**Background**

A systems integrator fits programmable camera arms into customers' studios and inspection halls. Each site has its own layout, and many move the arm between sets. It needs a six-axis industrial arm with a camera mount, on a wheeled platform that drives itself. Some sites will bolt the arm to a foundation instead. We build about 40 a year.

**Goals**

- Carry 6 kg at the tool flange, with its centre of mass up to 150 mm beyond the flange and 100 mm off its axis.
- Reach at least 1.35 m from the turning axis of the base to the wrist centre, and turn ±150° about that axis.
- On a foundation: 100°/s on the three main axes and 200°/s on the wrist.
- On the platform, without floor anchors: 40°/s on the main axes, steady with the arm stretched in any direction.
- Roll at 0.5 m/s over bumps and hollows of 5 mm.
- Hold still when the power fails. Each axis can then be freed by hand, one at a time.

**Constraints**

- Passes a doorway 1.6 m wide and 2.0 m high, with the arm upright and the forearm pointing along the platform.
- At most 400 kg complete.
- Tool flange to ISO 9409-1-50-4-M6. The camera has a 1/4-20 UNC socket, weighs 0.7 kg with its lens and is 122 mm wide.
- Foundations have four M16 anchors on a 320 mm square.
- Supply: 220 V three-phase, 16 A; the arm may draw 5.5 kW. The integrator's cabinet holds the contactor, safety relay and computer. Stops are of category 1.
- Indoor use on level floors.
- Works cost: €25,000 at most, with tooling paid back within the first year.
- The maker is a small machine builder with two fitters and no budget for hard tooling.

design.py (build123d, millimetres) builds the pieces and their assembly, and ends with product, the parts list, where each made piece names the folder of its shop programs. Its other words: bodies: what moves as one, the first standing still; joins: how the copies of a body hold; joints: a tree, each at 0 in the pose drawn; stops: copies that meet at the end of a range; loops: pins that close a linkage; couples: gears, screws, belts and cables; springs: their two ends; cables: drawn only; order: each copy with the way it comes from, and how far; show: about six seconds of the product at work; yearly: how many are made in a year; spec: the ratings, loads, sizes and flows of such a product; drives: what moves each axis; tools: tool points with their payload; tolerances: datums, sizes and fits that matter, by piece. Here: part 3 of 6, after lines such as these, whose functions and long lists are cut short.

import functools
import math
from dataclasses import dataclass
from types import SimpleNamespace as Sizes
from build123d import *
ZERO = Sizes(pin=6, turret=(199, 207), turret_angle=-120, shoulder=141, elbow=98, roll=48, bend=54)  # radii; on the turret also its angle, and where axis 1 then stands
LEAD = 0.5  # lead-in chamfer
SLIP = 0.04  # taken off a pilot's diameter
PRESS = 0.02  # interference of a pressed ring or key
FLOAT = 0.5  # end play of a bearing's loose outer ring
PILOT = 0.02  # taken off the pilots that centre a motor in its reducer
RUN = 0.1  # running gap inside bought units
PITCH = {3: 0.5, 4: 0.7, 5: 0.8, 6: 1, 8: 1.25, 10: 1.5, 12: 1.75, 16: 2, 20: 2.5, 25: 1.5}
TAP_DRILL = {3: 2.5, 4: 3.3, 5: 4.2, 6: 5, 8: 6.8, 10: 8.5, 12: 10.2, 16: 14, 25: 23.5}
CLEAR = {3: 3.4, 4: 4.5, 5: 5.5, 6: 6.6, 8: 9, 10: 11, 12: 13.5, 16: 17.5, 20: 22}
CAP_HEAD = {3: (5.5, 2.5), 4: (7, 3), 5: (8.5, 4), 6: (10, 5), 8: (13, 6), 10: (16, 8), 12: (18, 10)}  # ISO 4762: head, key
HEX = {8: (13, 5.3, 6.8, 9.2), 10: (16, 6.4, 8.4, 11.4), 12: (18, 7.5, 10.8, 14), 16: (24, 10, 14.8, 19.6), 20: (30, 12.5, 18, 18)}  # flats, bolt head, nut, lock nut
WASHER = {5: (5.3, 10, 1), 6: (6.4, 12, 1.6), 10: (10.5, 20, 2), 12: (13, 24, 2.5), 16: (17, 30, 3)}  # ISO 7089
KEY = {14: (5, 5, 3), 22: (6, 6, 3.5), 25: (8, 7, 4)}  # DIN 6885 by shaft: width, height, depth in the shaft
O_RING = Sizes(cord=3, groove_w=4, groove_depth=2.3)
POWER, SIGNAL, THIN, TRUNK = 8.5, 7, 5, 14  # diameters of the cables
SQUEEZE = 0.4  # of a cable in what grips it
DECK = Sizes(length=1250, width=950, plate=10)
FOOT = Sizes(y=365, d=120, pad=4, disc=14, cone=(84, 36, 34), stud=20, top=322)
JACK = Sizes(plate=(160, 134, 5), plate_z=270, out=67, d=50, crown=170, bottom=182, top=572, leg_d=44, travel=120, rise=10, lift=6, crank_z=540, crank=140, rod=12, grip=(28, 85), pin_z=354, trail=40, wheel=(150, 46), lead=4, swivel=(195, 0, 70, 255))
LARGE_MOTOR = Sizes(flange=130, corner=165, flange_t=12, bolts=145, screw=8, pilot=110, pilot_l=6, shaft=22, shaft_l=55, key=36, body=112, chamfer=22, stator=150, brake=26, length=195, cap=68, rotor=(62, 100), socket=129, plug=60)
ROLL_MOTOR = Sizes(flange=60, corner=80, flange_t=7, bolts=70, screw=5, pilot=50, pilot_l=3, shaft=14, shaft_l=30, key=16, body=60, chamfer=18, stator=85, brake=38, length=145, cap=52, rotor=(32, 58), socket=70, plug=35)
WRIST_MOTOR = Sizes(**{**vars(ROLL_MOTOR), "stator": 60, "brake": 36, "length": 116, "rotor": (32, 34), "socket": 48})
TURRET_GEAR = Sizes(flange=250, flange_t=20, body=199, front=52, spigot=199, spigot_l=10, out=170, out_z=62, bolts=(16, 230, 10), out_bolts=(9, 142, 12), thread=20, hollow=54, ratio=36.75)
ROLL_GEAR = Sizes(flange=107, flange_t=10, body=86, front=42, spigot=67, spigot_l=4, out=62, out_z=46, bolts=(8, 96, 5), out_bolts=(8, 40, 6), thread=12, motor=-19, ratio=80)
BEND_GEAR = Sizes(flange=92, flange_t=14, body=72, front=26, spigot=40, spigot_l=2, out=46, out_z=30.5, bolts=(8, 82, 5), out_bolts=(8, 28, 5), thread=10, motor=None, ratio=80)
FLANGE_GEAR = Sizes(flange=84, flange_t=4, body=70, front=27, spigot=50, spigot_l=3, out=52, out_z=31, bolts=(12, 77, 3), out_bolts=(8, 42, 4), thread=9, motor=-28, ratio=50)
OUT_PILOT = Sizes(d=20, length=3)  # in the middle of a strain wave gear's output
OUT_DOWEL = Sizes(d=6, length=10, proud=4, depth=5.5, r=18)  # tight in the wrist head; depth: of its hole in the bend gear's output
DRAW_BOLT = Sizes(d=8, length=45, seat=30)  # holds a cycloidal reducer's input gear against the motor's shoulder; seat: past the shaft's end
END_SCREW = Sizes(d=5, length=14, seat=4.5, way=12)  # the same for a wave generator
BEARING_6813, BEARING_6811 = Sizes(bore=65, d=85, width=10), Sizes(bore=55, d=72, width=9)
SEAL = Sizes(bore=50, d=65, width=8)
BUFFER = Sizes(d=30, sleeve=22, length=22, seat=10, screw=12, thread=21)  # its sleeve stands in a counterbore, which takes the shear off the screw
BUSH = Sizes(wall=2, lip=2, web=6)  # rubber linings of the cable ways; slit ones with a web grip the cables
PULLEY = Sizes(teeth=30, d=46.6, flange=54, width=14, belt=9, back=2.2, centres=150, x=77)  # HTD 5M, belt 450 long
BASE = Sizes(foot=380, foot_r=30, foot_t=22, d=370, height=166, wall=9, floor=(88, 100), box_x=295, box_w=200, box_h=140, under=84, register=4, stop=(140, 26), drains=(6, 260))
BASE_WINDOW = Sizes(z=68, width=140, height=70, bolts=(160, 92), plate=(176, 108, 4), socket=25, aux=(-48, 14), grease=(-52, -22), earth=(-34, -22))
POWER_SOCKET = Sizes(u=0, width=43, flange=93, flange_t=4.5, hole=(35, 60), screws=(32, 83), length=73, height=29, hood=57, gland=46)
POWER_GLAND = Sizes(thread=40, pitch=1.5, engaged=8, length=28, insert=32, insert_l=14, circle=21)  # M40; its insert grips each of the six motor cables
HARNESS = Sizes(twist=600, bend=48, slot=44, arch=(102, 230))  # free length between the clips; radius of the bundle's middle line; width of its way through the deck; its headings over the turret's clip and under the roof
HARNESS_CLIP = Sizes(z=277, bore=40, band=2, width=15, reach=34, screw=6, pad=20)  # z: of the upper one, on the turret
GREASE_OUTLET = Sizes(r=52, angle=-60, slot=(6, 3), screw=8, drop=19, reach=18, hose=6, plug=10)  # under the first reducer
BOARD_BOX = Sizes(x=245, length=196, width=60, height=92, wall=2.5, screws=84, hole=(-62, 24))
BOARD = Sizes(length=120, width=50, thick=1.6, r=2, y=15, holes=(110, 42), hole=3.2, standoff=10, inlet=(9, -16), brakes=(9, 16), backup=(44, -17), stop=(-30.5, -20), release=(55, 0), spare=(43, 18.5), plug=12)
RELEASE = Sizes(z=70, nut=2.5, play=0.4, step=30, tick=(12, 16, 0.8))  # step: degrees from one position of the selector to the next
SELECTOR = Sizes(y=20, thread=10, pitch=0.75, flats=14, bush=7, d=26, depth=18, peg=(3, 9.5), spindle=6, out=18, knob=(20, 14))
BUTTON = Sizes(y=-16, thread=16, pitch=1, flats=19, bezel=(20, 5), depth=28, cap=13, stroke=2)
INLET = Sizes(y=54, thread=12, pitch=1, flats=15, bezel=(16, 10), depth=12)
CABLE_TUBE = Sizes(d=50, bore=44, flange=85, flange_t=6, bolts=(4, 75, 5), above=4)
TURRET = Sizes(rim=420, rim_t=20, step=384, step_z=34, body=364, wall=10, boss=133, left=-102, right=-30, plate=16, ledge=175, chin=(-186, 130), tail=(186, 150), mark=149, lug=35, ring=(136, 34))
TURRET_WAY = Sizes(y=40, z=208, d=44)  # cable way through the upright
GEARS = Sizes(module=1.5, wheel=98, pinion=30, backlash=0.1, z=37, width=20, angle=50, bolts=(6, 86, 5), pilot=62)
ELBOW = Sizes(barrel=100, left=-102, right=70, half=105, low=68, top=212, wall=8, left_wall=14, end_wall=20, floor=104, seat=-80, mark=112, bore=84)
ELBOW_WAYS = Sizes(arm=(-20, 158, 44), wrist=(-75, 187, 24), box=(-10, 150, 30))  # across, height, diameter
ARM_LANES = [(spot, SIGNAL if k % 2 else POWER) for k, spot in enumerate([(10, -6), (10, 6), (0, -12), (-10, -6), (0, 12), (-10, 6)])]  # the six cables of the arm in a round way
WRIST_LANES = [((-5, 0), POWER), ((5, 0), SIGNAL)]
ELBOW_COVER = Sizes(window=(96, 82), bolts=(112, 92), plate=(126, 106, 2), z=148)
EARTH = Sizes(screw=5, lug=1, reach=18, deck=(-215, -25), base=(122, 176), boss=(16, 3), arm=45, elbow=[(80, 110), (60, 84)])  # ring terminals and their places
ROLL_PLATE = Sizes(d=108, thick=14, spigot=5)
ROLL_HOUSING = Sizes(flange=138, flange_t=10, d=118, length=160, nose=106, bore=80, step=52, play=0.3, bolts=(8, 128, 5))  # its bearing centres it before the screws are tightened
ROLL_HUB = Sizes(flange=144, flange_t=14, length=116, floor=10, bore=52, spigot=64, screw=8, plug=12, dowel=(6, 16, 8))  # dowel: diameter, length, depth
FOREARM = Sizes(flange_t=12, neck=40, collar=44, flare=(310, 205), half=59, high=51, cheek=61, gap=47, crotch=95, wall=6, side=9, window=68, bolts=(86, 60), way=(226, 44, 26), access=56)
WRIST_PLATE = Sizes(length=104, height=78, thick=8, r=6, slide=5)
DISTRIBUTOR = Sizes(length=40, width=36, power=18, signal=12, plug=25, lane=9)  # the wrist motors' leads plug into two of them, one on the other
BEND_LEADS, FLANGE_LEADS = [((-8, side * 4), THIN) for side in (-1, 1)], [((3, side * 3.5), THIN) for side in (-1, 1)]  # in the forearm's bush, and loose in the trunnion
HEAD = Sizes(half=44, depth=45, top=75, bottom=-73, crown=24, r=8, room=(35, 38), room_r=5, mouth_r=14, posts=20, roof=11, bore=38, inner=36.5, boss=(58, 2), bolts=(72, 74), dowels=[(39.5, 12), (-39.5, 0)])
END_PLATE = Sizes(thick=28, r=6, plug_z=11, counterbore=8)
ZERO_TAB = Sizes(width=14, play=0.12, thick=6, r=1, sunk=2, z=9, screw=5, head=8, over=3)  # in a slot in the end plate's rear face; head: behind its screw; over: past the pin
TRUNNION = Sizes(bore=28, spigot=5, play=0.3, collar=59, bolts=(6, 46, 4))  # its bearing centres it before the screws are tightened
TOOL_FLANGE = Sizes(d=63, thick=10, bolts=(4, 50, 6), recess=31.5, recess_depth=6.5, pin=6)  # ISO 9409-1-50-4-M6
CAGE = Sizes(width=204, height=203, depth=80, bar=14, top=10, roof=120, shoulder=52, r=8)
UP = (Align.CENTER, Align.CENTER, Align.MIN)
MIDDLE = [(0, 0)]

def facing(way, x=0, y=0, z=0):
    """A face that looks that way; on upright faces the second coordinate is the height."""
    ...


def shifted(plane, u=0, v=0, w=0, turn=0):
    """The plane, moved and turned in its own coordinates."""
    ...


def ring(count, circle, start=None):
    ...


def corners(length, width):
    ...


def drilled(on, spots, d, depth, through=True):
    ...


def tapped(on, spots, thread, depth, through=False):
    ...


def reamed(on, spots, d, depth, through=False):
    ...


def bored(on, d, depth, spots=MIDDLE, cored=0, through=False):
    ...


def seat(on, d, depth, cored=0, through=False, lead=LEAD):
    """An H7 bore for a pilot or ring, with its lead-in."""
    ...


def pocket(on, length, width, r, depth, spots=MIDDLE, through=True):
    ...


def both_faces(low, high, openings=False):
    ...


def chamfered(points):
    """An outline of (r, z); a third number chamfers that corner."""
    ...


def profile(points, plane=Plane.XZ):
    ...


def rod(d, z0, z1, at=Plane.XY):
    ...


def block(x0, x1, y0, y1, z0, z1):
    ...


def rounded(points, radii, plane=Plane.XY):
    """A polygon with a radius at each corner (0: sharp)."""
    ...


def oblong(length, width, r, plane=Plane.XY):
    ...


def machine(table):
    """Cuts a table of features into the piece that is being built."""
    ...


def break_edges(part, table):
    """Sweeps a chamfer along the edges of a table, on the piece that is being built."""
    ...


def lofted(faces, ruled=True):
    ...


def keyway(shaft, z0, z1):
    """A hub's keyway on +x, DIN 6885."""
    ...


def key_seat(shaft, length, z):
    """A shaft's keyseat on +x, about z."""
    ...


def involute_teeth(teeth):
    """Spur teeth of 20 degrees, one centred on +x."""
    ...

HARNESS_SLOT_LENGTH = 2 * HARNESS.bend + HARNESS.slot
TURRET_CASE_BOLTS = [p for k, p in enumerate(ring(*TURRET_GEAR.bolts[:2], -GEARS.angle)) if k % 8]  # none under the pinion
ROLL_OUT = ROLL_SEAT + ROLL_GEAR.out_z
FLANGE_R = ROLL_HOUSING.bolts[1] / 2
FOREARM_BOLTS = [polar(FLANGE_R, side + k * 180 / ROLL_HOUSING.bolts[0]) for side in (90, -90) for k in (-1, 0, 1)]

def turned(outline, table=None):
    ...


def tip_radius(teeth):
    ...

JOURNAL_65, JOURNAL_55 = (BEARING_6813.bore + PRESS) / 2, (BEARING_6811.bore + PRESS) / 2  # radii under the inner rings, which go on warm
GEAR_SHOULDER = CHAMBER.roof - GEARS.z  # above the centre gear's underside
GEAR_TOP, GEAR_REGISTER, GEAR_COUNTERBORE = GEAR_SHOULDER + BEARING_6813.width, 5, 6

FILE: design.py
CENTRE_GEAR = [
    (GEARS.pilot / 2, 0, LEAD), (tip_radius(GEARS.wheel), 0), (tip_radius(GEARS.wheel), GEARS.width), (BEARING_6813.bore / 2 + 3, GEARS.width), (BEARING_6813.bore / 2 + 3, GEAR_SHOULDER),
    (JOURNAL_65, GEAR_SHOULDER), (JOURNAL_65, GEAR_TOP, LEAD), (TURRET_GEAR.hollow / 2, GEAR_TOP), (TURRET_GEAR.hollow / 2, GEAR_REGISTER), (GEARS.pilot / 2, GEAR_REGISTER),
]
CENTRE_GEAR_CUTS = {
    "screws": drilled(facing("+Z", z=GEARS.width), ring(*GEARS.bolts[:2]), CLEAR[5], GEARS.width),
    "counterbores": bored(facing("+Z", z=GEARS.width), 10, GEAR_COUNTERBORE, ring(*GEARS.bolts[:2])),
}


def make_centre_gear():
    with BuildPart() as gear:
        extrude(involute_teeth(GEARS.wheel), GEARS.width)
        revolve(profile(chamfered([(p[0] - 10, p[1]) if p[0] == tip_radius(GEARS.wheel) else p for p in CENTRE_GEAR])), Axis.Z)
        revolve(profile([(0, 0), (GEARS.pilot / 2 + LEAD, 0), (GEARS.pilot / 2, LEAD), (GEARS.pilot / 2, GEAR_REGISTER), (TURRET_GEAR.hollow / 2, GEAR_REGISTER), (TURRET_GEAR.hollow / 2, GEAR_TOP), (0, GEAR_TOP)]), Axis.Z, mode=Mode.SUBTRACT)
        machine(CENTRE_GEAR_CUTS)
    return gear.part


SHAFT_SHOULDER = 8  # of the large motor, from its flange
PINION = Sizes(length=LARGE_MOTOR.shaft_l + 1 - SHAFT_SHOULDER, width=GEARS.width + 2, hub=36)  # z runs with the motor's shaft, from its shoulder
PINION_OUTLINE = [
    (LARGE_MOTOR.shaft / 2, 0, LEAD), (PINION.hub / 2, 0, LEAD), (PINION.hub / 2, PINION.length - PINION.width), (tip_radius(GEARS.pinion), PINION.length - PINION.width),
    (tip_radius(GEARS.pinion), PINION.length), (LARGE_MOTOR.shaft / 2, PINION.length),
]


def make_pinion():
    with BuildPart() as pinion:
        extrude(Plane.XY.offset(PINION.length - PINION.width) * involute_teeth(GEARS.pinion), PINION.width)
        revolve(profile(chamfered([(0, 0), (PINION.hub / 2, 0, LEAD), (PINION.hub / 2, PINION.length), (0, PINION.length)])), Axis.Z)
        machine({"bore": seat(facing("-Z"), LARGE_MOTOR.shaft, PINION.length)})
        add(keyway(LARGE_MOTOR.shaft, 0, PINION.length), mode=Mode.SUBTRACT)
    return pinion.part


# ================================================================ roll drive; z points forward
PLATE_R, PLATE_SPIGOT = (ROLL_PLATE.d - ROLL_HOUSING.play) / 2, (ELBOW.bore - SLIP) / 2
ROLL_PLATE_OUTLINE = [
    (ROLL_MOTOR.pilot / 2, -ROLL_PLATE.spigot, LEAD), (PLATE_SPIGOT, -ROLL_PLATE.spigot, LEAD), (PLATE_SPIGOT, 0), (PLATE_R, 0), (PLATE_R, ROLL_PLATE.thick, LEAD),
    (ROLL_GEAR.spigot / 2, ROLL_PLATE.thick, LEAD), (ROLL_GEAR.spigot / 2, ROLL_PLATE.thick - ROLL_GEAR.spigot_l - 0.5), (ROLL_MOTOR.pilot / 2, ROLL_PLATE.thick - ROLL_GEAR.spigot_l - 0.5),
]
SMALL_MOTOR_BOLTS = ring(4, ROLL_MOTOR.bolts)
ROLL_PLATE_HOLES = {
    "gear screws": drilled(facing("+Z", z=ROLL_PLATE.thick), ring(*ROLL_GEAR.bolts[:2]), CLEAR[5], ROLL_PLATE.thick),
    "motor screws": tapped(facing("-Z", z=-ROLL_PLATE.spigot), SMALL_MOTOR_BOLTS, 5, 9),
}
NOSE_SEAT = ROLL_HOUSING.length - BEARING_6813.width

ROLL_HOUSING_OUTLINE = [
    (ROLL_PLATE.d / 2, 0, LEAD), (ROLL_HOUSING.flange / 2, 0, LEAD), (ROLL_HOUSING.flange / 2, ROLL_HOUSING.flange_t, LEAD), (ROLL_HOUSING.d / 2, ROLL_HOUSING.flange_t), (ROLL_HOUSING.d / 2, ROLL_HOUSING.step),
    (ROLL_HOUSING.nose / 2, ROLL_HOUSING.step + 20), (ROLL_HOUSING.nose / 2, ROLL_HOUSING.length, LEAD), (BEARING_6813.d / 2, ROLL_HOUSING.length, LEAD), (BEARING_6813.d / 2, NOSE_SEAT - FLOAT),
    (ROLL_HOUSING.bore / 2, NOSE_SEAT - FLOAT), (ROLL_HOUSING.bore / 2, ROLL_HOUSING.step + 20), (ROLL_PLATE.d / 2, ROLL_HOUSING.step - 10),
]
HOUSING_BOLTS = ring(*ROLL_HOUSING.bolts[:2])
ROLL_HOUSING_HOLES = {
    "screws": drilled(facing("-Z"), HOUSING_BOLTS, CLEAR[5], ROLL_HOUSING.flange_t),
    "zero pin": reamed(facing("+Z", z=ROLL_HOUSING.length), [(0, ZERO.roll)], ZERO.pin, 8),
}
HUB_SHOULDER, HUB_FLANGE = ROLL_HOUSING.length + ELBOW.half - ROLL_OUT, ROLL_HUB.length - ROLL_HUB.flange_t
OUT_SPIGOT, HUB_TUBE, HUB_JOURNAL = (OUT_PILOT.d - SLIP) / 2, BEARING_6813.bore / 2 - LEAD, HUB_SHOULDER - BEARING_6813.width - 1
ROLL_HUB_OUTLINE = [
    (0, -OUT_PILOT.length), (OUT_SPIGOT, -OUT_PILOT.length, LEAD), (OUT_SPIGOT, 0), (HUB_TUBE, 0, LEAD), (HUB_TUBE, HUB_JOURNAL - 2), (JOURNAL_65, HUB_JOURNAL), (JOURNAL_65, HUB_SHOULDER), (BEARING_6813.bore / 2 + 3, HUB_SHOULDER),
    (BEARING_6813.bore / 2 + 3, HUB_FLANGE), (ROLL_HUB.flange / 2, HUB_FLANGE, LEAD), (ROLL_HUB.flange / 2, ROLL_HUB.length, LEAD), ((ROLL_HUB.spigot - SLIP) / 2, ROLL_HUB.length),
    ((ROLL_HUB.spigot - SLIP) / 2, ROLL_HUB.length + 4, LEAD), (ROLL_HUB.bore / 2, ROLL_HUB.length + 4, LEAD), (ROLL_HUB.bore / 2, ROLL_HUB.floor), (0, ROLL_HUB.floor),
]
HUB_FACE = facing("+Z", z=ROLL_HUB.length)
ROLL_HUB_HOLES = {
    "output screws": drilled(facing("-Z"), ring(*ROLL_GEAR.out_bolts[:2]), CLEAR[6], ROLL_HUB.floor),
    "plug": tapped(facing("-Z", z=-OUT_PILOT.length), MIDDLE, ROLL_HUB.plug, OUT_PILOT.length + ROLL_HUB.floor, True),  # the wave generator's screw comes out through it, when the motor is changed
    "forearm screws": tapped(HUB_FACE, FOREARM_BOLTS, ROLL_HUB.screw, ROLL_HUB.flange_t, True),
    "ways for the key": drilled(HUB_FACE, [(u, v) for u, v in HOUSING_BOLTS if abs(u) > abs(v)], TAP_DRILL[ROLL_HUB.screw], ROLL_HUB.flange_t),  # to the housing's screws; the other four lie behind tapped holes
    "dowel": reamed(HUB_FACE, [(FLANGE_R, 0)], ROLL_HUB.dowel[0], ROLL_HUB.dowel[2]),
    "zero pin": reamed(HUB_FACE, [(0, ZERO.roll)], ZERO.pin, ROLL_HUB.flange_t, True),
}


def make_roll_motor_plate():
    return turned(ROLL_PLATE_OUTLINE, ROLL_PLATE_HOLES)


def make_roll_housing():
    return turned(ROLL_HOUSING_OUTLINE, ROLL_HOUSING_HOLES)


def make_roll_hub():
    return turned(ROLL_HUB_OUTLINE, ROLL_HUB_HOLES)


# ================================================================ wrist
WRIST_PLATE_CUTS = {
    "motor seat": seat(facing("-Z"), WRIST_MOTOR.pilot, WRIST_PLATE.thick, through=True),
    "motor screws": tapped(facing("-Z"), SMALL_MOTOR_BOLTS, 5, WRIST_PLATE.thick, True),
    "tension slots": pocket(facing("-Z"), CLEAR[5] + WRIST_PLATE.slide, CLEAR[5], CLEAR[5] / 2, WRIST_PLATE.thick, corners(*FOREARM.bolts)),
}
WRIST_PLATE_EDGES = both_faces(0, WRIST_PLATE.thick)


def make_wrist_motor_plate():
    with BuildPart() as part:
        extrude(oblong(WRIST_PLATE.length, WRIST_PLATE.height, WRIST_PLATE.r), WRIST_PLATE.thick)
        machine(WRIST_PLATE_CUTS)
        break_edges(part.part, WRIST_PLATE_EDGES)
    return part.part


TRUNNION_SHOULDER, TRUNNION_END = FOREARM.half - HEAD.half - BEARING_6811.width - FLOAT, FOREARM.half - HEAD.half  # from the head's left side
TRUNNION_OUTLINE = [
    (TRUNNION.bore / 2, -TRUNNION.spigot, 1), ((HEAD.bore - TRUNNION.play) / 2, -TRUNNION.spigot, LEAD), ((HEAD.bore - TRUNNION.play) / 2, 0), (TRUNNION.collar / 2, 0), (TRUNNION.collar / 2, TRUNNION_SHOULDER),
    (JOURNAL_55, TRUNNION_SHOULDER), (JOURNAL_55, TRUNNION_END, LEAD), (TRUNNION.bore / 2, TRUNNION_END, 1),
]
TRUNNION_HOLES = {"screws": drilled(facing("+Z", z=TRUNNION_END), ring(*TRUNNION.bolts[:2], 0), CLEAR[4], TRUNNION_END)}


def make_trunnion():
    return turned(TRUNNION_OUTLINE, TRUNNION_HOLES)


# The end plate's z points down, from the head's mouth
END_PLATE_FACE = facing("+Z", z=END_PLATE.thick)
TAB_SEAT = Plane((0, 0.5 - HEAD.depth + ZERO_TAB.sunk, ZERO_TAB.z), (0, 0, 1), (0, -1, 0))
END_PLATE_CUTS = {
    "gear seat": seat(END_PLATE_FACE, FLANGE_GEAR.spigot, END_PLATE.thick, through=True),
    "gear screws": tapped(END_PLATE_FACE, ring(*FLANGE_GEAR.bolts[:2], 0), 3, 9),
    "corner screws": drilled(END_PLATE_FACE, corners(*HEAD.bolts), CLEAR[5], END_PLATE.thick),
    "counterbores": bored(END_PLATE_FACE, 10, END_PLATE.counterbore, corners(*HEAD.bolts)),
    "slot for the zero tab": pocket(shifted(TAB_SEAT, END_PLATE.thick / 2 - ZERO_TAB.z, 0, ZERO_TAB.sunk), END_PLATE.thick + ZERO_TAB.width, ZERO_TAB.width, ZERO_TAB.width / 2 - 1, ZERO_TAB.sunk, through=False),
    "zero tab screw": tapped(TAB_SEAT, MIDDLE, ZERO_TAB.screw, 12),
    "motor lead-in": seat(facing("-Z"), WRIST_MOTOR.pilot, 1, cored=WRIST_MOTOR.pilot),
    "motor screws": tapped(facing("-Z"), SMALL_MOTOR_BOLTS, 5, 11),
    "dowels": reamed(facing("-Z"), [(u, -v) for u, v in HEAD.dowels], 4, 7),
    "plug recess": bored(facing("+Y", y=HEAD.depth - 0.5, z=END_PLATE.plug_z), 11, 2),
    "grease plug": tapped(facing("+Y", y=HEAD.depth - 2.5, z=END_PLATE.plug_z), MIDDLE, 8, HEAD.depth - 2 - FLANGE_GEAR.spigot / 2, True),
}


def make_end_plate():
    with BuildPart() as part:
        extrude(oblong(2 * HEAD.half, 2 * HEAD.depth - 1, END_PLATE.r), END_PLATE.thick)
        machine(END_PLATE_CUTS)
    return part.part


FLANGE_FACE = facing("+Z", z=TOOL_FLANGE.thick)
TOOL_FLANGE_OUTLINE = [
    (0, -OUT_PILOT.length), (OUT_SPIGOT, -OUT_PILOT.length, LEAD), (OUT_SPIGOT, 0), (TOOL_FLANGE.d / 2, 0, LEAD), (TOOL_FLANGE.d / 2, TOOL_FLANGE.thick, LEAD),
    (TOOL_FLANGE.recess / 2, TOOL_FLANGE.thick, LEAD), (TOOL_FLANGE.recess / 2, TOOL_FLANGE.thick - TOOL_FLANGE.recess_depth), (0, TOOL_FLANGE.thick - TOOL_FLANGE.recess_depth),
]
TOOL_BOLTS, TOOL_PIN, FLANGE_COUNTERBORE = ring(*TOOL_FLANGE.bolts[:2]), [(TOOL_FLANGE.bolts[1] / 2, 0)], 4.5
TOOL_FLANGE_CUTS = {
    "output screws": drilled(FLANGE_FACE, ring(*FLANGE_GEAR.out_bolts[:2]), CLEAR[4], TOOL_FLANGE.thick),
    "counterbores": bored(FLANGE_FACE, 8, FLANGE_COUNTERBORE, ring(*FLANGE_GEAR.out_bolts[:2])),
    "tool screws": tapped(FLANGE_FACE, TOOL_BOLTS, TOOL_FLANGE.bolts[2], TOOL_FLANGE.thick, True),
    "pin hole": reamed(FLANGE_FACE, TOOL_PIN, TOOL_FLANGE.pin, TOOL_FLANGE.thick, True),
    "zero pin": reamed(facing("-Y", y=-TOOL_FLANGE.d / 2, z=TOOL_FLANGE.thick / 2), MIDDLE, ZERO.pin, 7),
}


def make_tool_flange():  # ISO 9409-1-50-4-M6
    return turned(TOOL_FLANGE_OUTLINE, TOOL_FLANGE_CUTS)


# The tab's origin is its middle; it points along x, from its screw to its fork
TAB_REACH = END_PLATE.thick + FLANGE_GEAR.out_z + TOOL_FLANGE.thick / 2 - ZERO_TAB.z  # from screw to pin
TAB_LENGTH = ZERO_TAB.head + TAB_REACH + ZERO_TAB.over
TAB_SCREW, TAB_FACE = ZERO_TAB.head - TAB_LENGTH / 2, facing("+Z", z=ZERO_TAB.thick)
ZERO_TAB_CUTS = {
    "screw": drilled(TAB_FACE, [(TAB_SCREW, 0)], CLEAR[ZERO_TAB.screw], ZERO_TAB.thick),
    "fork": pocket(TAB_FACE, 3 * ZERO.pin, ZERO.pin + SLIP, (ZERO.pin + SLIP) / 2, ZERO_TAB.thick, [(TAB_LENGTH / 2, 0)]),
}


def make_zero_tab():
    with BuildPart() as tab:
        extrude(oblong(TAB_LENGTH, ZERO_TAB.width - ZERO_TAB.play, ZERO_TAB.r), ZERO_TAB.thick)
        machine(ZERO_TAB_CUTS)
    return tab.part


def cage_outline(side, top, r):
    half, slant = CAGE.width / 2 - side, CAGE.width / 2 - CAGE.roof / 2
    cut = (side + top) / 2 * math.tan(math.atan2(CAGE.shoulder, slant) / 2)
    roof, low = CAGE.roof / 2 - cut - side / 4, -CAGE.height + side
    points = [(-half, low), (half, low), (half, -CAGE.shoulder - cut / 2), (roof, -top), (-roof, -top), (-half, -CAGE.shoulder - cut / 2)]
    return rounded(points, [r] * 6, Plane.XZ)


def make_cage():
    floor = facing("-Z", z=-CAGE.height)
    with BuildPart() as cage:
        extrude(cage_outline(0, 0, CAGE.r), CAGE.depth / 2, both=True)
        extrude(cage_outline(CAGE.bar, CAGE.top, CAGE.r), CAGE.depth / 2, both=True, mode=Mode.SUBTRACT)
        fillet(cage.faces().filter_by(Axis.Y).edges(), 2)
        Cylinder(TOOL_FLANGE.recess / 2 - 0.25, 3, align=UP)  # pilot in the flange's recess
        machine({
            "flange screws": drilled(facing("+Z"), TOOL_BOLTS, CLEAR[6], CAGE.top),
            "pin": drilled(facing("+Z"), TOOL_PIN, TOOL_FLANGE.pin + 0.5, CAGE.top),
            "ways for the key": drilled(floor, TOOL_BOLTS, 8, CAGE.bar),
            "tripod screw": drilled(floor, MIDDLE, 7, CAGE.bar),
        })
    return cage.part


# ================================================================ standard parts
@functools.cache
def make_cap_screw(d, length):
    head, key = CAP_HEAD[d]
    with BuildPart() as screw:
        revolve(profile(chamfered([(0, -length), (d / 2, -length, min(0.12 * d, 0.6)), (d / 2, 0), (head / 2, 0), (head / 2, d, d / 12), (0, d)])), Axis.Z)
        with BuildSketch(Plane.XY.offset(d)):
            RegularPolygon(key / 2, 6, major_radius=False)
        extrude(amount=-0.55 * d, mode=Mode.SUBTRACT)
    return screw.part


def hexagon(flats, z0, z1):
    with BuildSketch(Plane.XY.offset(z0), mode=Mode.PRIVATE) as sketch:
        RegularPolygon(flats / 2, 6, major_radius=False)
    return Solid.extrude(sketch.sketch.face(), (0, 0, z1 - z0))


@functools.cache
def make_hex_bolt(d, length):
    with BuildPart() as bolt:
        add(hexagon(HEX[d][0], 0, HEX[d][1]))
        revolve(profile(chamfered([(0, -length), (d / 2, -length, 0.6), (d / 2, 0), (0, 0)])), Axis.Z)
    return bolt.part


@functools.cache
def make_nut(d, lock=False):
    flats, _, height, locked = HEX[d]
    with BuildPart() as nut:
        add(hexagon(flats, 0, height))
        if lock:
            Cylinder(0.45 * flats, locked, align=UP)
        Cylinder(d / 2, locked, align=UP, mode=Mode.SUBTRACT)
    return nut.part


def tube_ring(bore, d, z0, z1):
    with BuildPart() as part:
        revolve(profile([(bore / 2, z0), (d / 2, z0), (d / 2, z1), (bore / 2, z1)]), Axis.Z)
    return part.part


@functools.cache
def make_washer(d):
    return tube_ring(WASHER[d][0], WASHER[d][1], 0, WASHER[d][2])


@functools.cache
def make_set_screw(d, length):
    with BuildPart() as screw:
        revolve(profile(chamfered([(0, -length), (d / 2, -length, min(0.12 * d, 0.6)), (d / 2, 0), (0, 0)])), Axis.Z)
        add(hexagon(d / 2, -0.39 * length, 0), mode=Mode.SUBTRACT)
    return screw.part


@functools.cache
def make_dowel(d, length):
    return turned([(0, 0), (d / 2, 0, d / 10), (d / 2, length, d / 10), (0, length)])


@functools.cache
def make_key(shaft, length):
    """DIN 6885 A, as it lies in its shaft: on +x, about z = 0."""
    width, height, depth = KEY[shaft]
    with BuildPart() as key:
        extrude(oblong(length, width, width / 2, Plane((shaft / 2 - depth, 0, 0), (0, 0, 1), (1, 0, 0))), height, dir=(1, 0, 0))
    return key.part


@functools.cache
def make_o_ring(bore):
    with BuildPart() as o_ring:
        Torus((bore + O_RING.cord) / 2, O_RING.cord / 2)
    return o_ring.part


def make_bearing_ring(size, outer):
    r0, r1, w = size.bore / 2, size.d / 2, size.width
    split, ridge = r0 + 0.4 * (r1 - r0), 0.25 * (r1 - r0)
    gap = RUN / 2 if outer else 0
    race = [(split + gap, w), (split + gap, 0.7 * w + gap), (split + ridge + gap, 0.7 * w + gap), (split + ridge + gap, 0.3 * w - gap), (split + gap, 0.3 * w - gap), (split + gap, 0)]
    return turned([(r1 if outer else r0, 0, 0.4), (r1 if outer else r0, w, 0.4), *race])


def make_shaft_seal():
    r0, r1, w = SEAL.bore / 2 - 0.3, SEAL.d / 2, SEAL.width
    return turned([(r1, 0, LEAD), (r1, w), (r0 + 1, w), (r0 + 1, 4), (r0, 2.5), (r0, 1.5), (r0 + 2.5, 1), (r0 + 2.5, w - 2), (r1 - 2, w - 2), (r1 - 2, 0)])


def make_buffer_sleeve():
    return tube_ring(CLEAR[BUFFER.screw], BUFFER.sleeve - RUN, -BUFFER.seat, BUFFER.length)


def make_buffer():
    bore = (BUFFER.sleeve - RUN) / 2
    return turned([(bore, 1), (BUFFER.d / 2, 1, 1), (BUFFER.d / 2, BUFFER.length, 1), (bore, BUFFER.length)])


EARTH_LEAD, ENCODER_LEAD = 6, 6  # diameters; the second is that of encoders 1 and 2
# name: length and width of its hole, thickness of the wall, and the places and diameters of the cables that it grips
BUSHES = {
    "Base bush": (BOARD_BOX.hole[1], BOARD_BOX.hole[1], BASE.wall, []),
    "Tube bush": (CABLE_TUBE.bore, CABLE_TUBE.bore, 16, []),
    "Turret bush": (TURRET_WAY.d, TURRET_WAY.d, TURRET.plate, [((-u, v), d) for (u, v), d in [*ARM_LANES, ((0, 0), EARTH_LEAD)]]),
    "Elbow bush": (ELBOW_WAYS.wrist[2], ELBOW_WAYS.wrist[2], ELBOW.end_wall, WRIST_LANES),
    "Forearm bush": (*FOREARM.way[1:], FOREARM.side + 2, BEND_LEADS),
    "Trunnion bush": (TRUNNION.bore, TRUNNION.bore, TRUNNION_END + TRUNNION.spigot, []),
    "Deck bush": (HARNESS_SLOT_LENGTH, HARNESS.slot, DECK.plate, []),
}


def grips(lanes, z0, z1):
    return [Pos(*spot) * rod(d - SQUEEZE, z0, z1) for spot, d in lanes]


def make_bush(length, width, depth, lanes):
    """Its lip lies on z = 0."""
    hollow = BUSH.lip - BUSH.web * bool(lanes)
    with BuildPart() as bush:
        for grown, z0, z1, mode in ((0, -depth, 0, Mode.ADD), (BUSH.lip, 0, BUSH.lip, Mode.ADD), (-BUSH.wall, -depth, hollow, Mode.SUBTRACT)):
            with BuildSketch(Plane.XY.offset(z0)):
                SlotOverall(length + 2 * grown, width + 2 * grown) if length > width else Circle(width / 2 + grown)
            extrude(amount=z1 - z0, mode=mode)
        if lanes:
            add(grips(lanes, hollow, BUSH.lip), mode=Mode.SUBTRACT)
    return bush.part


def make_blanking_plug():
    r, depth = FOREARM.access / 2, FOREARM.wall + 1
    return turned([(0, BUSH.lip), (r + 3, BUSH.lip, 1), (r + 3, 0), (r, 0), (r, -depth, 1), (r - 3, -depth), (r - 3, 0), (0, 0)])


def make_clip(size):
    """A cushioned P-clip: its screw is on z, its loop lies toward +y."""
    r = size.bore / 2 + size.band
    loop = facing("+X", 0, size.reach, r)
    with BuildPart() as clip:
        add([rod(2 * r, -size.width / 2, size.width / 2, loop), block(-size.width / 2, size.width / 2, -size.width / 2, size.reach, 0, 2 * size.band)])
        add([rod(size.bore, -size.width, size.width, loop), rod(CLEAR[size.screw], 0, 2 * size.band)], mode=Mode.SUBTRACT)
    return clip.part


# Round the outside: motor 1's power cable, the six of the arm, motor 2's. Inside: encoder 1's cable, the earth lead, encoder 2's
ARM_ORDER = (3, 5, 4, 1, 0, 2)
TUBE_LANES = list(zip(ring(8, 26) + ring(3, 8), [POWER, *[ARM_LANES[k][1] for k in ARM_ORDER], POWER, ENCODER_LEAD, EARTH_LEAD, ENCODER_LEAD]))


def make_clip_insert():
    """Slit rubber, which its clip squeezes onto each cable."""
    half = HARNESS_CLIP.width / 2
    with BuildPart() as insert:
        add(rod(HARNESS_CLIP.bore + SQUEEZE, -half, half))
        add(grips(TUBE_LANES, -half, half), mode=Mode.SUBTRACT)
    return insert.part


DISTRIBUTOR_PLUGS = [(-1, -DISTRIBUTOR.lane), (-1, DISTRIBUTOR.lane), (1, DISTRIBUTOR.lane)]  # end and place: the harness, motor 5, motor 6


def make_distributor(thick):  # its three plugs are drawn in one with it
    with BuildPart() as distributor:
        extrude(oblong(DISTRIBUTOR.length, DISTRIBUTOR.width, 3), thick)
        add([rod(thick - 2, 0, DISTRIBUTOR.length / 2 + DISTRIBUTOR.plug, facing("+X" if end > 0 else "-X", 0, v, thick / 2)) for end, v in DISTRIBUTOR_PLUGS])
        machine({"screw": drilled(facing("+Z", z=thick), MIDDLE, CLEAR[4], thick)})
    return distributor.part


def make_ring_terminal():
    """Its barrel points to +y."""
    with BuildPart() as terminal:
        add([rod(WASHER[EARTH.screw][1], 0, EARTH.lug), block(-2, 2, 0, 10, 0, EARTH.lug), rod(7, 8, EARTH.reach, facing("+Y", z=3.6))])
        add(rod(WASHER[EARTH.screw][0], 0, EARTH.lug), mode=Mode.SUBTRACT)
    return terminal.part


def make_grommet():
    r, sheet = ELBOW_WAYS.arm[2] / 2, ELBOW_COVER.plate[2]
    with BuildPart() as grommet:
        revolve(profile(chamfered([(0, -3), (r + 2, -3, 1), (r + 2, 0), (r, 0), (r, sheet), (r + 2, sheet), (r + 2, sheet + 3, 1), (0, sheet + 3)])), Axis.Z)
        add(grips([((-u, -v), d) for (u, v), d in ARM_LANES], -3, sheet + 3), mode=Mode.SUBTRACT)
    return grommet.part


STANDOFF_THREAD = 6


def make_standoff():
    with BuildPart() as standoff:
        add([hexagon(5.5, 0, BOARD.standoff), rod(3, -STANDOFF_THREAD, 0)])
        add(rod(3, BOARD.standoff - STANDOFF_THREAD - 1, BOARD.standoff), mode=Mode.SUBTRACT)
    return standoff.part


SOCKET_LENGTH = Sizes(inside=12, outside=62, gland=20, insert=14)


def make_base_connector():
    r = BASE_WINDOW.socket / 2
    return turned([(0, -SOCKET_LENGTH.inside), (r, -SOCKET_LENGTH.inside, 1), (r, 0), (r + 5, 0), (r + 5, 5), (r + 1, 5), (r + 1, 9), (r + 5, 9, 1), (r + 5, 28, 1), (r + 1, 28), (r + 1, 50), (r - 2, SOCKET_LENGTH.outside), (0, SOCKET_LENGTH.outside)])


LATCH = Sizes(width=14, length=32, thick=2.5, peg=5, over=8)  # a socket's levers hook over two pegs on its hood


def latch_pegs(s):
    return rod(LATCH.peg, -s.length / 2 - LATCH.thick, s.length / 2 + LATCH.thick, facing("+Y", z=s.height + LATCH.over))


def make_panel_socket(s):
    with BuildPart() as socket:
        extrude(oblong(s.width, s.flange, 3), s.flange_t)
        extrude(oblong(s.width, s.length, 4), s.height)
        extrude(oblong(s.hole[0] - 1, s.hole[1] - 1, 2, Plane.XY.offset(-SOCKET_LENGTH.inside)), SOCKET_LENGTH.inside + s.height + SOCKET_LENGTH.insert)
        for side, look in ((1, "+Y"), (-1, "-Y")):
            lever = Solid.extrude(oblong(LATCH.width, LATCH.length, 3, facing(look, y=side * s.length / 2, z=s.height)), (0, side * LATCH.thick, 0))
            add(lever - latch_pegs(s))
        machine({"screws": drilled(facing("+Z", z=s.flange_t), corners(*s.screws), CLEAR[4], s.flange_t)})
    return socket.part


def make_hood(s):
    top = s.height + s.hood
    with BuildPart() as hood:
        extrude(oblong(s.width, s.length, 4, Plane.XY.offset(s.height)), s.hood)
        fillet(hood.edges().group_by(Axis.Z)[-1], 3)
        add(latch_pegs(s))
        if s is POWER_SOCKET:  # a tapped entry for its gland
            add(rod(s.gland, top - POWER_GLAND.engaged - 4, top))
            add([rod(POWER_GLAND.thread, top - POWER_GLAND.engaged - 2, top), rod(POWER_GLAND.insert, s.height, top)], mode=Mode.SUBTRACT)
        else:  # its gland is drawn in one with it
            add([hexagon(s.gland, top, top + 8), rod(s.gland - 2, s.height, top + SOCKET_LENGTH.gland)])
        extrude(oblong(s.hole[0] - 1, s.hole[1] - 1, 2, Plane.XY.offset(s.height)), SOCKET_LENGTH.insert, mode=Mode.SUBTRACT)
    return hood.part


GLAND_LANES = [(spot, POWER) for spot in ring(6, POWER_GLAND.circle)]
GLAND_SEAL = (POWER_GLAND.length - 2 - POWER_GLAND.insert_l, POWER_GLAND.length - 2)


def make_power_gland():  # its cap nut is drawn in one with it
    flats = POWER_SOCKET.gland
    with BuildPart() as gland:
        add([rod(POWER_GLAND.thread, -POWER_GLAND.engaged, 10), hexagon(flats, 0, 6), hexagon(flats, 10, 20)])
        revolve(profile(chamfered([(0, 20), (flats / 2 - 1, 20), (flats / 2 - 1, POWER_GLAND.length, 4), (0, POWER_GLAND.length)])), Axis.Z)
        add([rod(POWER_GLAND.insert - 2, -POWER_GLAND.engaged, POWER_GLAND.length), rod(POWER_GLAND.insert, *GLAND_SEAL)], mode=Mode.SUBTRACT)
    return gland.part


def make_gland_insert():
    with BuildPart() as insert:
        add(rod(POWER_GLAND.insert, *GLAND_SEAL))
        add(grips(GLAND_LANES, *GLAND_SEAL), mode=Mode.SUBTRACT)
    return insert.part


# The controls of the brake release: z = 0 is the outside of the box's wall
SELECTOR_BACK = -BOARD_BOX.wall - SELECTOR.depth


def make_panel_nut(control):
    with BuildPart() as nut:
        add(hexagon(control.flats, 0, RELEASE.nut))
        add(rod(control.thread, 0, RELEASE.nut), mode=Mode.SUBTRACT)
    return nut.part


def selector_spindle(gap=0.0):
    r = SELECTOR.spindle / 2 + gap
    return [(0, -12 - gap), (r + 6, -12 - gap), (r + 6, -8 + gap), (r, -8 + gap), (r, SELECTOR.out), (0, SELECTOR.out)]


def make_selector():
    with BuildPart() as case:
        add([rod(SELECTOR.d, SELECTOR_BACK, -BOARD_BOX.wall), rod(SELECTOR.thread, -BOARD_BOX.wall, SELECTOR.bush - BOARD_BOX.wall), Pos(0, -SELECTOR.peg[1]) * rod(SELECTOR.peg[0], -BOARD_BOX.wall, -0.5)])
        revolve(profile(selector_spindle(RUN / 2)), Axis.Z, mode=Mode.SUBTRACT)
    return case.part


SPINDLE_FLAT = (SELECTOR.spindle / 4, SELECTOR.spindle, -SELECTOR.spindle, SELECTOR.spindle, SELECTOR.out - 10, SELECTOR.out)


def make_selector_spindle():
    with BuildPart() as spindle:
        revolve(profile(selector_spindle()), Axis.Z)
        add(block(*SPINDLE_FLAT), mode=Mode.SUBTRACT)
    return spindle.part


def make_selector_knob():
    d, height = SELECTOR.knob
    foot = SELECTOR.out + 2 - height
    with BuildPart() as knob:
        add([rod(d, foot, foot + 4), rod(d - 8, foot, foot + height)])
        extrude(rounded([(-d / 2, 0), (-3, -3), (d / 2 - 1, -3), (d / 2 - 1, 3), (-3, 3)], (0, 0, 2, 2, 0), Plane.XY.offset(foot)), height)  # its pointer
        add(rod(SELECTOR.spindle - PRESS, foot, SELECTOR.out) - block(*SPINDLE_FLAT), mode=Mode.SUBTRACT)
    return knob.part


def button_cap(gap=0.0, stroke=0):
    """It lies 1 under the rim of its bezel, which guards it."""
    r, top = BUTTON.cap / 2 - 1 + gap, BUTTON.bezel[1] - 1
    return [(0, -8 - stroke), (r + 1, -8 - stroke), (r + 1, -5), (r, -5), (r, top + stroke), (0, top + stroke)]


def make_button():
    d, height = BUTTON.bezel
    with BuildPart() as case:
        revolve(profile(chamfered([(0, -BUTTON.depth), (BUTTON.thread / 2 - 1, -BUTTON.depth), (BUTTON.thread / 2 - 1, -14), (BUTTON.thread / 2, -14), (BUTTON.thread / 2, 0), (d / 2, 0), (d / 2, height, 1), (0, height)])), Axis.Z)
        revolve(profile(button_cap(RUN, BUTTON.stroke)), Axis.Z, mode=Mode.SUBTRACT)
    return case.part


def make_button_cap():
    return turned(button_cap())


def make_battery_inlet():  # its screw cap is drawn in one with it
    d, height = INLET.bezel
    return turned([(0, -INLET.depth), (INLET.thread / 2, -INLET.depth, LEAD), (INLET.thread / 2, 0), (d / 2, 0), (d / 2, 3), (d / 2 - 1, 3), (d / 2 - 1, height, 1), (0, height)])


FITTING_THREAD = 7


def make_grease_elbow():
    """A push-in swivel elbow; its hose leaves along +x."""
    with BuildPart() as fitting:
        add([rod(GREASE_OUTLET.screw, -FITTING_THREAD, 0), hexagon(12, 0, 6), rod(11.5, 6, GREASE_OUTLET.drop + 6), rod(11, 0, GREASE_OUTLET.reach, facing("+X", z=GREASE_OUTLET.drop))])
        add([rod(4, -FITTING_THREAD, GREASE_OUTLET.drop + 3), rod(4.5, 0, GREASE_OUTLET.reach, facing("+X", z=GREASE_OUTLET.drop))], mode=Mode.SUBTRACT)
    return fitting.part


def make_grease_outlet():
    """A push-in bulkhead fitting with a screw cap."""
    with BuildPart() as fitting:
        add([rod(GREASE_OUTLET.plug, -SOCKET_LENGTH.inside, 0), hexagon(14, 0, 5), rod(10, 5, 8), hexagon(13, 8, 16)])
        add(rod(4.5, -SOCKET_LENGTH.inside, 12), mode=Mode.SUBTRACT)
    return fitting.part


# ================================================================ servo motors: z = 0 is the flange, the shaft points to +z, the plugs to +y
def octagon(side, corner, z):
    a, b = side / 2, side / 2 - corner
    return profile([(a, -b), (a, b), (b, a), (-b, a), (-a, b), (-a, -b), (-b, -a), (b, -a)], Plane.XY.offset(z))


def rotor_outline(m, gap=0.0):
    d, length = m.rotor
    journal, front = m.shaft / 2 + 1.5 + gap, -(m.stator - length) / 2
    air = d / 2 + 7 * gap
    return [(journal, m.pilot_l + 2), (journal, front + gap), (air, front + gap), (air, front - length - gap), (journal - 3, front - length - gap), (journal - 3, -m.stator - m.brake - gap), (0, -m.stator - m.brake - gap)]


def key_z(m):
    return m.shaft_l - m.key / 2 - 3


PLUG_THREAD = Sizes(d=27, pitch=1, length=6)  # of a plug's coupling nut, which is drawn in one with the plug
ENCODER_PLUG = Sizes(socket=15, engaged=6, d=19, height=27)  # the straight one of the shoulder; the low plugs of the others are drawn in one with their encoders


def make_motor_stator(m):
    large = m is LARGE_MOTOR
    with BuildPart() as motor:
        Box(m.flange, m.flange, m.flange_t, align=(Align.CENTER, Align.CENTER, Align.MAX))
        Cylinder(m.corner / 2, 3 * m.flange_t, mode=Mode.INTERSECT)
        revolve(profile(chamfered([(0, 0), ((m.pilot - PILOT) / 2, 0), ((m.pilot - PILOT) / 2, m.pilot_l, LEAD), (0, m.pilot_l)])), Axis.Z)
        extrude(octagon(m.body, m.chamfer, -m.stator), m.stator - m.flange_t, dir=(0, 0, 1))
        if large:
            with PolarLocations(m.body / 2, 4), Locations((0, -26, -m.stator + 4), (0, 26, -m.stator + 4)):  # flutes
                Box(5, 6, m.stator - m.flange_t - 16, align=UP, mode=Mode.SUBTRACT)
            add([block(-20, 20, 40, m.plug, -m.socket - 20, -m.socket + 20), rod(PLUG_THREAD.d, 0, PLUG_THREAD.length, facing("+Y", 0, m.plug, -m.socket))])
        else:
            add(block(-9, 9, 20, m.plug, -m.socket - 9, -m.socket + 9))  # the roll motor's plug, or the outlet of a wrist motor's own lead
        revolve(profile([(0, m.pilot_l + 2), *rotor_outline(m, RUN)]), Axis.Z, mode=Mode.SUBTRACT)
        machine({"screws": drilled(facing("+Z"), ring(4, m.bolts), CLEAR[m.screw], m.flange_t)})
    return motor.part


def make_motor_brake(m):
    back = -m.stator - m.brake
    with BuildPart() as brake:
        if m is LARGE_MOTOR:
            add(lofted([octagon(m.body, m.chamfer, -m.stator), octagon(m.body - 12, m.chamfer, back)]))
            with PolarLocations(m.body / 2, 20), Locations((0, 0, back)):  # cooling fins
                Box(26, 7, m.brake - 5, align=UP, mode=Mode.SUBTRACT)
        else:
            extrude(octagon(m.body, m.chamfer, back), m.brake, dir=(0, 0, 1))
        add(rod(m.shaft - 3 + 2 * RUN, back, -m.stator), mode=Mode.SUBTRACT)
    return brake.part


def encoder_z(m):
    return -(m.stator + m.brake + m.length) / 2


def make_motor_encoder(m):
    front = -m.stator - m.brake
    with BuildPart() as encoder:
        revolve(profile(chamfered([(0, -m.length), (m.cap / 2, -m.length, 2), (m.cap / 2, front), (m.shaft / 2, front), (m.shaft / 2, front - 2), (0, front - 2)])), Axis.Z)
        add(rod(ENCODER_PLUG.socket if m is LARGE_MOTOR else 10, m.cap / 2 - 4, m.plug, facing("+Y", z=encoder_z(m))))
    return encoder.part

def motor_shaft_holes(m):
    return {"end": tapped(facing("+Z", z=m.shaft_l), MIDDLE, *((DRAW_BOLT.d, 19) if m is LARGE_MOTOR else (END_SCREW.d, 12.5)))}


def make_motor_rotor(m):
    r = (m.shaft - SLIP / 2) / 2
    return turned([(0, m.shaft_l), (r, m.shaft_l, LEAD), (r, m.pilot_l + 2), *rotor_outline(m)], {"keyseat": key_seat(m.shaft, m.key, key_z(m)), **motor_shaft_holes(m)})


TALL_PLUG, FLAT_PLUG = Sizes(height=108, outlet=92, reach=50), Sizes(height=16, reach=30)


def make_tall_plug():
    """Right-angle power plug of the shoulder motor; its lead leaves along +y."""
    with BuildPart() as plug:
        extrude(oblong(40, 40, 5), 34)
        revolve(profile(chamfered([(0, 34), (19, 34), (19, 54, 1), (16, 54), (16, TALL_PLUG.height - 4, 5), (9, TALL_PLUG.height - 4), (11, TALL_PLUG.height), (0, TALL_PLUG.height)])), Axis.Z)
        add(rod(24, 0, TALL_PLUG.reach, facing("+Y", z=TALL_PLUG.outlet - 4)))
        with Locations((0, 0, 37)), PolarLocations(19, 12, 15):  # grip ribs of the coupling ring
            Box(2, 3, 14, align=UP)
        for side in (-1, 1):  # screws of the base and of the elbow's cover
            add([rod(4, 0, 21, facing("-Y", x=side * 12, z=27)), rod(4, 0, 17, facing("-Y", x=side * 3.5, z=TALL_PLUG.outlet + 2))])
        Cylinder(PLUG_THREAD.d / 2, PLUG_THREAD.length + 1, align=UP, mode=Mode.SUBTRACT)
    return plug.part


def make_encoder_plug():
    r, bore, start = ENCODER_PLUG.d / 2, ENCODER_PLUG.socket / 2, -ENCODER_PLUG.engaged
    return turned([(bore, start), (r, start, LEAD), (r, 8, LEAD), (bore, 8), (bore, 18), (5, ENCODER_PLUG.height), (0, ENCODER_PLUG.height), (0, 0), (bore, 0)])


def make_flat_plug():
    """Low power plug of the turret and elbow motors; its lead leaves along +y."""
    with BuildPart() as plug:
        extrude(oblong(42, 42, 8), FLAT_PLUG.height)
        fillet(plug.edges().group_by(Axis.Z)[-1], 4)
        add(rod(13, 0, FLAT_PLUG.reach, facing("+Y", z=FLAT_PLUG.height / 2 + 0.5)))
        Cylinder(PLUG_THREAD.d / 2, PLUG_THREAD.length + 1, align=UP, mode=Mode.SUBTRACT)
    return plug.part


# ================================================================ reducers
# Diameters and ratios are of their catalogue sizes. They are ordered with their output holes on one circle, and the hollow one with its flanged input sleeve
# A cycloidal reducer has its own oil seal; the strain wave gears are greased for life and set on liquid gasket
def case_bolts(g):
    return TURRET_CASE_BOLTS if g is TURRET_GEAR else ring(*g.bolts[:2], 0 if g is FLANGE_GEAR else None)


def output_holes(g):
    return {"output": tapped(facing("+Z", z=g.out_z), ring(*g.out_bolts[:2]), g.out_bolts[2], g.thread)}


def o_ring_bore(g):
    return g.spigot - 5


def carrier_outline(g, gap=0.0):
    r, back = (g.out - PILOT) / 2 + gap, 2 - g.spigot_l
    return [(r, back - gap), (r, 6 - gap), (r + 5, 6 - gap), (r + 5, g.front - 10 + gap), (r, g.front - 10 + gap), (r, g.out_z)]


def make_cycloidal_case(g):
    spigot, groove = (g.spigot - PILOT) / 2, -g.spigot_l / 2
    floor, half = g.spigot / 2 - O_RING.groove_depth, O_RING.groove_w / 2
    inside = carrier_outline(g, RUN)
    outline = [
        (inside[0][0], -g.spigot_l), (spigot, -g.spigot_l, 1), (spigot, groove - half), (floor, groove - half), (floor, groove + half), (spigot, groove + half), (spigot, 0),
        (g.flange / 2, 0), (g.flange / 2, g.flange_t), (g.body / 2, g.flange_t), (g.body / 2, g.front, 1), (inside[0][0], g.front), *inside[4:0:-1],
    ]
    return turned(outline, {"screws": drilled(facing("+Z", z=g.flange_t), case_bolts(g), CLEAR[g.bolts[2]], g.flange_t)})


SLEEVE = Sizes(r=36, collar=40, end=24, flange=100, flange_t=12)  # input of the hollow reducer
SLEEVE_HOLES = {"centre gear": tapped(facing("-Z", z=-GEARS.z), [(u, -v) for u, v in ring(*GEARS.bolts[:2])], 5, SLEEVE.flange_t, True)}


def input_outline(g, gap=0.0):
    """The outside of the input gear or sleeve, from the motor's side."""
    if g.hollow:
        return [(SLEEVE.r + gap, 2 - g.spigot_l), (SLEEVE.r + gap, 4 - gap), (SLEEVE.collar + gap, 4 - gap), (SLEEVE.collar + gap, 16 + gap), (SLEEVE.r + gap, 16 + gap), (SLEEVE.r + gap, SLEEVE.end + gap)]
    step = g.motor + LARGE_MOTOR.shaft_l + 6
    return [(20 + 5 * gap, 2 - g.spigot_l), (20 + 5 * gap, step + 5 * gap), (11 + 5 * gap, step + 5 * gap), (11 + 5 * gap, g.out_z - 10)]


def make_cycloidal_carrier(g):
    outside, inside = carrier_outline(g), input_outline(g, RUN)
    end = [(g.hollow / 2, g.out_z), (g.hollow / 2, inside[-1][1])] if g.hollow else [(inside[-1][0], g.out_z)]
    return turned([*outside[:-1], (*outside[-1], LEAD), *end, *inside[::-1]], output_holes(g))


def make_cycloidal_input(g):
    outside = input_outline(g)
    if g.hollow:
        top, pilot = -GEARS.z, (GEARS.pilot - SLIP) / 2
        return turned([(g.hollow / 2, top - 4), (pilot, top - 4, LEAD), (pilot, top), (SLEEVE.flange / 2, top), (SLEEVE.flange / 2, top + SLEEVE.flange_t), (SLEEVE.r, top + SLEEVE.flange_t), *outside[1:], (g.hollow / 2, SLEEVE.end)], SLEEVE_HOLES)
    start, end, r = g.motor + SHAFT_SHOULDER, g.motor + LARGE_MOTOR.shaft_l + 1, LARGE_MOTOR.shaft / 2
    head, hole, bolt_seat = CAP_HEAD[DRAW_BOLT.d][0] / 2 + 0.5, CLEAR[DRAW_BOLT.d] / 2, shaft_end(g, LARGE_MOTOR) + DRAW_BOLT.seat
    with BuildPart() as gear:
        revolve(profile(chamfered([(r, start, LEAD), (20, start), *outside[1:-1], (*outside[-1], LEAD), (head, outside[-1][1]), (head, bolt_seat), (hole, bolt_seat), (hole, end), (r, end)])), Axis.Z)
        add(keyway(LARGE_MOTOR.shaft, start, end), mode=Mode.SUBTRACT)
    return gear.part


def shaft_end(g, m):
    return g.motor + m.shaft_l


def cup_radius(g):
    return g.body / 2 - 7


WAVE_HUB = 13  # radius


def make_wave_housing(g):
    """Circular spline and outer ring of the crossed roller bearing."""
    cup, lip, spigot, body = cup_radius(g) + RUN, g.out / 2 + RUN, (g.spigot - PILOT) / 2, (g.body - SLIP) / 2
    hub = (WAVE_HUB if g.motor else 8.5) + RUN
    outline = [(hub, -g.spigot_l), (spigot, -g.spigot_l, LEAD), (spigot, 0), (g.flange / 2, 0, LEAD), (g.flange / 2, g.flange_t, LEAD), (body, g.flange_t), (body, g.front, LEAD), (lip, g.front), (lip, g.front - 3), (cup, g.front - 3), (cup, 2), (hub, 2)]
    with BuildPart() as housing:
        add(turned(outline, {"screws": drilled(facing("+Z", z=g.flange_t), case_bolts(g), CLEAR[g.bolts[2]], g.flange_t)}))
        if g is FLANGE_GEAR:  # heads of the bearing's own screws
            with Locations((0, 0, g.front)), PolarLocations(g.body / 2 - 4, 16):
                Cylinder(2.75, 3, align=UP)
    return housing.part


def wave_end(g):
    return g.out_z - g.thread - 3 * PITCH[g.out_bolts[2]] - 3


def make_flexspline(g):
    """The thin cup, with the output and the inner ring of the crossed roller bearing."""
    cup, out = cup_radius(g), (g.out - SLIP) / 2
    way, floor = END_SCREW.way / 2, g.out_z - OUT_PILOT.length - 1
    centre = [(OUT_PILOT.d / 2, g.out_z), (OUT_PILOT.d / 2, floor), (way, floor), (way, wave_end(g))] if g.motor else [(0, g.out_z), (0, wave_end(g))]
    outline = [(cup - 1, 2 + RUN), (cup, 2 + RUN), (cup, g.front - 3 - RUN), (out, g.front - 3 - RUN), (out, g.out_z, LEAD), *centre, (cup - 1, wave_end(g))]
    return turned(outline, output_holes(g) | ({"dowel": BEND_DOWEL} if g is BEND_GEAR else {}))


BEND_DOWEL = reamed(facing("+Z", z=BEND_GEAR.out_z), [(0, OUT_DOWEL.r)], OUT_DOWEL.d + 0.05, OUT_DOWEL.depth)  # a slip fit, so that no press loads the gear's bearing
BEND_SHAFT = PULLEY.x + PULLEY.width - FOREARM.half - BEND_GEAR.flange_t  # how far the bend gear's input stands out
BEND_KEY = Sizes(length=12, z=-BEND_SHAFT + PULLEY.width / 2)


def make_wave_generator(g):
    cam, top, shaft = cup_radius(g) - 1 - RUN, wave_end(g) - RUN, WRIST_MOTOR.shaft / 2
    if not g.motor:
        shoulder = PULLEY.width - BEND_SHAFT
        outline = [(0, -BEND_SHAFT), (shaft - SLIP / 4, -BEND_SHAFT, LEAD), (shaft - SLIP / 4, shoulder), (8.5, shoulder), (8.5, 2 + RUN), (cam, 2 + RUN), (cam, top), (0, top)]
        return turned(outline, {"keyseat": key_seat(WRIST_MOTOR.shaft, BEND_KEY.length, BEND_KEY.z)})
    start, end = g.motor + WRIST_MOTOR.pilot_l + 2, shaft_end(g, WRIST_MOTOR)
    way, hole, web = END_SCREW.way / 2, CLEAR[END_SCREW.d] / 2, (end + 0.5, end + END_SCREW.seat)
    outside = [(shaft, start, LEAD), (WAVE_HUB, start), (WAVE_HUB, 2 + RUN), (cam, 2 + RUN), (cam, 12), (WAVE_HUB, 12), (WAVE_HUB, top)]
    with BuildPart() as generator:
        revolve(profile(chamfered([*outside, (way, top), (way, web[1]), (hole, web[1]), (hole, web[0]), (shaft, web[0])])), Axis.Z)
        add(keyway(WRIST_MOTOR.shaft, start, web[0]), mode=Mode.SUBTRACT)
    return generator.part


PULLEY_SCREW = Sizes(length=8, hole=tapped(facing("+Y", y=PULLEY.d / 2, z=PULLEY.width / 2), MIDDLE, 4, PULLEY.d / 2 - 6, True))


def make_pulley():
    rim, r = (PULLEY.width - PULLEY.belt - 1) / 2, PULLEY.d / 2
    with BuildPart() as pulley:
        with BuildSketch(Plane.XY.offset(rim)):
            Circle(r)
            with PolarLocations(r - 0.5, PULLEY.teeth):
                Circle(1.55, mode=Mode.SUBTRACT)
        extrude(amount=PULLEY.width - 2 * rim)
        add([rod(PULLEY.flange, 0, rim), rod(PULLEY.flange, PULLEY.width - rim, PULLEY.width)])
        add([rod(WRIST_MOTOR.shaft, 0, PULLEY.width), keyway(WRIST_MOTOR.shaft, 0, PULLEY.width)], mode=Mode.SUBTRACT)
        machine({"set screw": PULLEY_SCREW.hole})
    return pulley.part


def make_belt():  # its teeth are left off
    with BuildPart() as belt:
        with BuildSketch():
            SlotCenterToCenter(PULLEY.centres, PULLEY.d + 2 * PULLEY.back)
            SlotCenterToCenter(PULLEY.centres, PULLEY.d, mode=Mode.SUBTRACT)
        extrude(amount=PULLEY.belt / 2, both=True)
    return belt.part


# ================================================================ bought units of the platform
ANCHOR_HOLES = {"floor anchors": drilled(facing("+Z", z=FOOT.disc + 2), ring(2, FOOT.d - 18, 0), 10, FOOT.disc + 2)}


def make_levelling_foot():  # its lower nut sets the height, the upper one locks it
    r, (base, top, height) = FOOT.d / 2, FOOT.cone
    with BuildPart() as foot:
        revolve(profile(chamfered([(0, FOOT.pad), (r, FOOT.pad), (r, FOOT.disc, 3), (base / 2, FOOT.disc + 1), (top / 2, height), (FOOT.stud / 2, height), (FOOT.stud / 2, FOOT.top, 1.5), (0, FOOT.top)])), Axis.Z)
        add(hexagon(27, height, height + 12))
        machine(ANCHOR_HOLES)
    return foot.part


def make_foot_pad():
    return turned([(0, 0), (FOOT.d / 2 - 1, 0), (FOOT.d / 2 - 1, FOOT.pad), (0, FOOT.pad)], ANCHOR_HOLES)


# The jack's origin is on the floor under its tube; its plate lies toward +y
JACK_COLLAR = Sizes(top=JACK.crank_z - JACK.rod / 2 - 1, height=20, r=JACK.d / 2 - 2)  # wound fully up
JACK_LIP = JACK_COLLAR.top - JACK_COLLAR.height - JACK.travel
JACK_SCREW = Sizes(r=7, top=JACK.crank_z + JACK.rod / 2)  # the lead screw's end, which the crank turns, is drawn in one with the leg
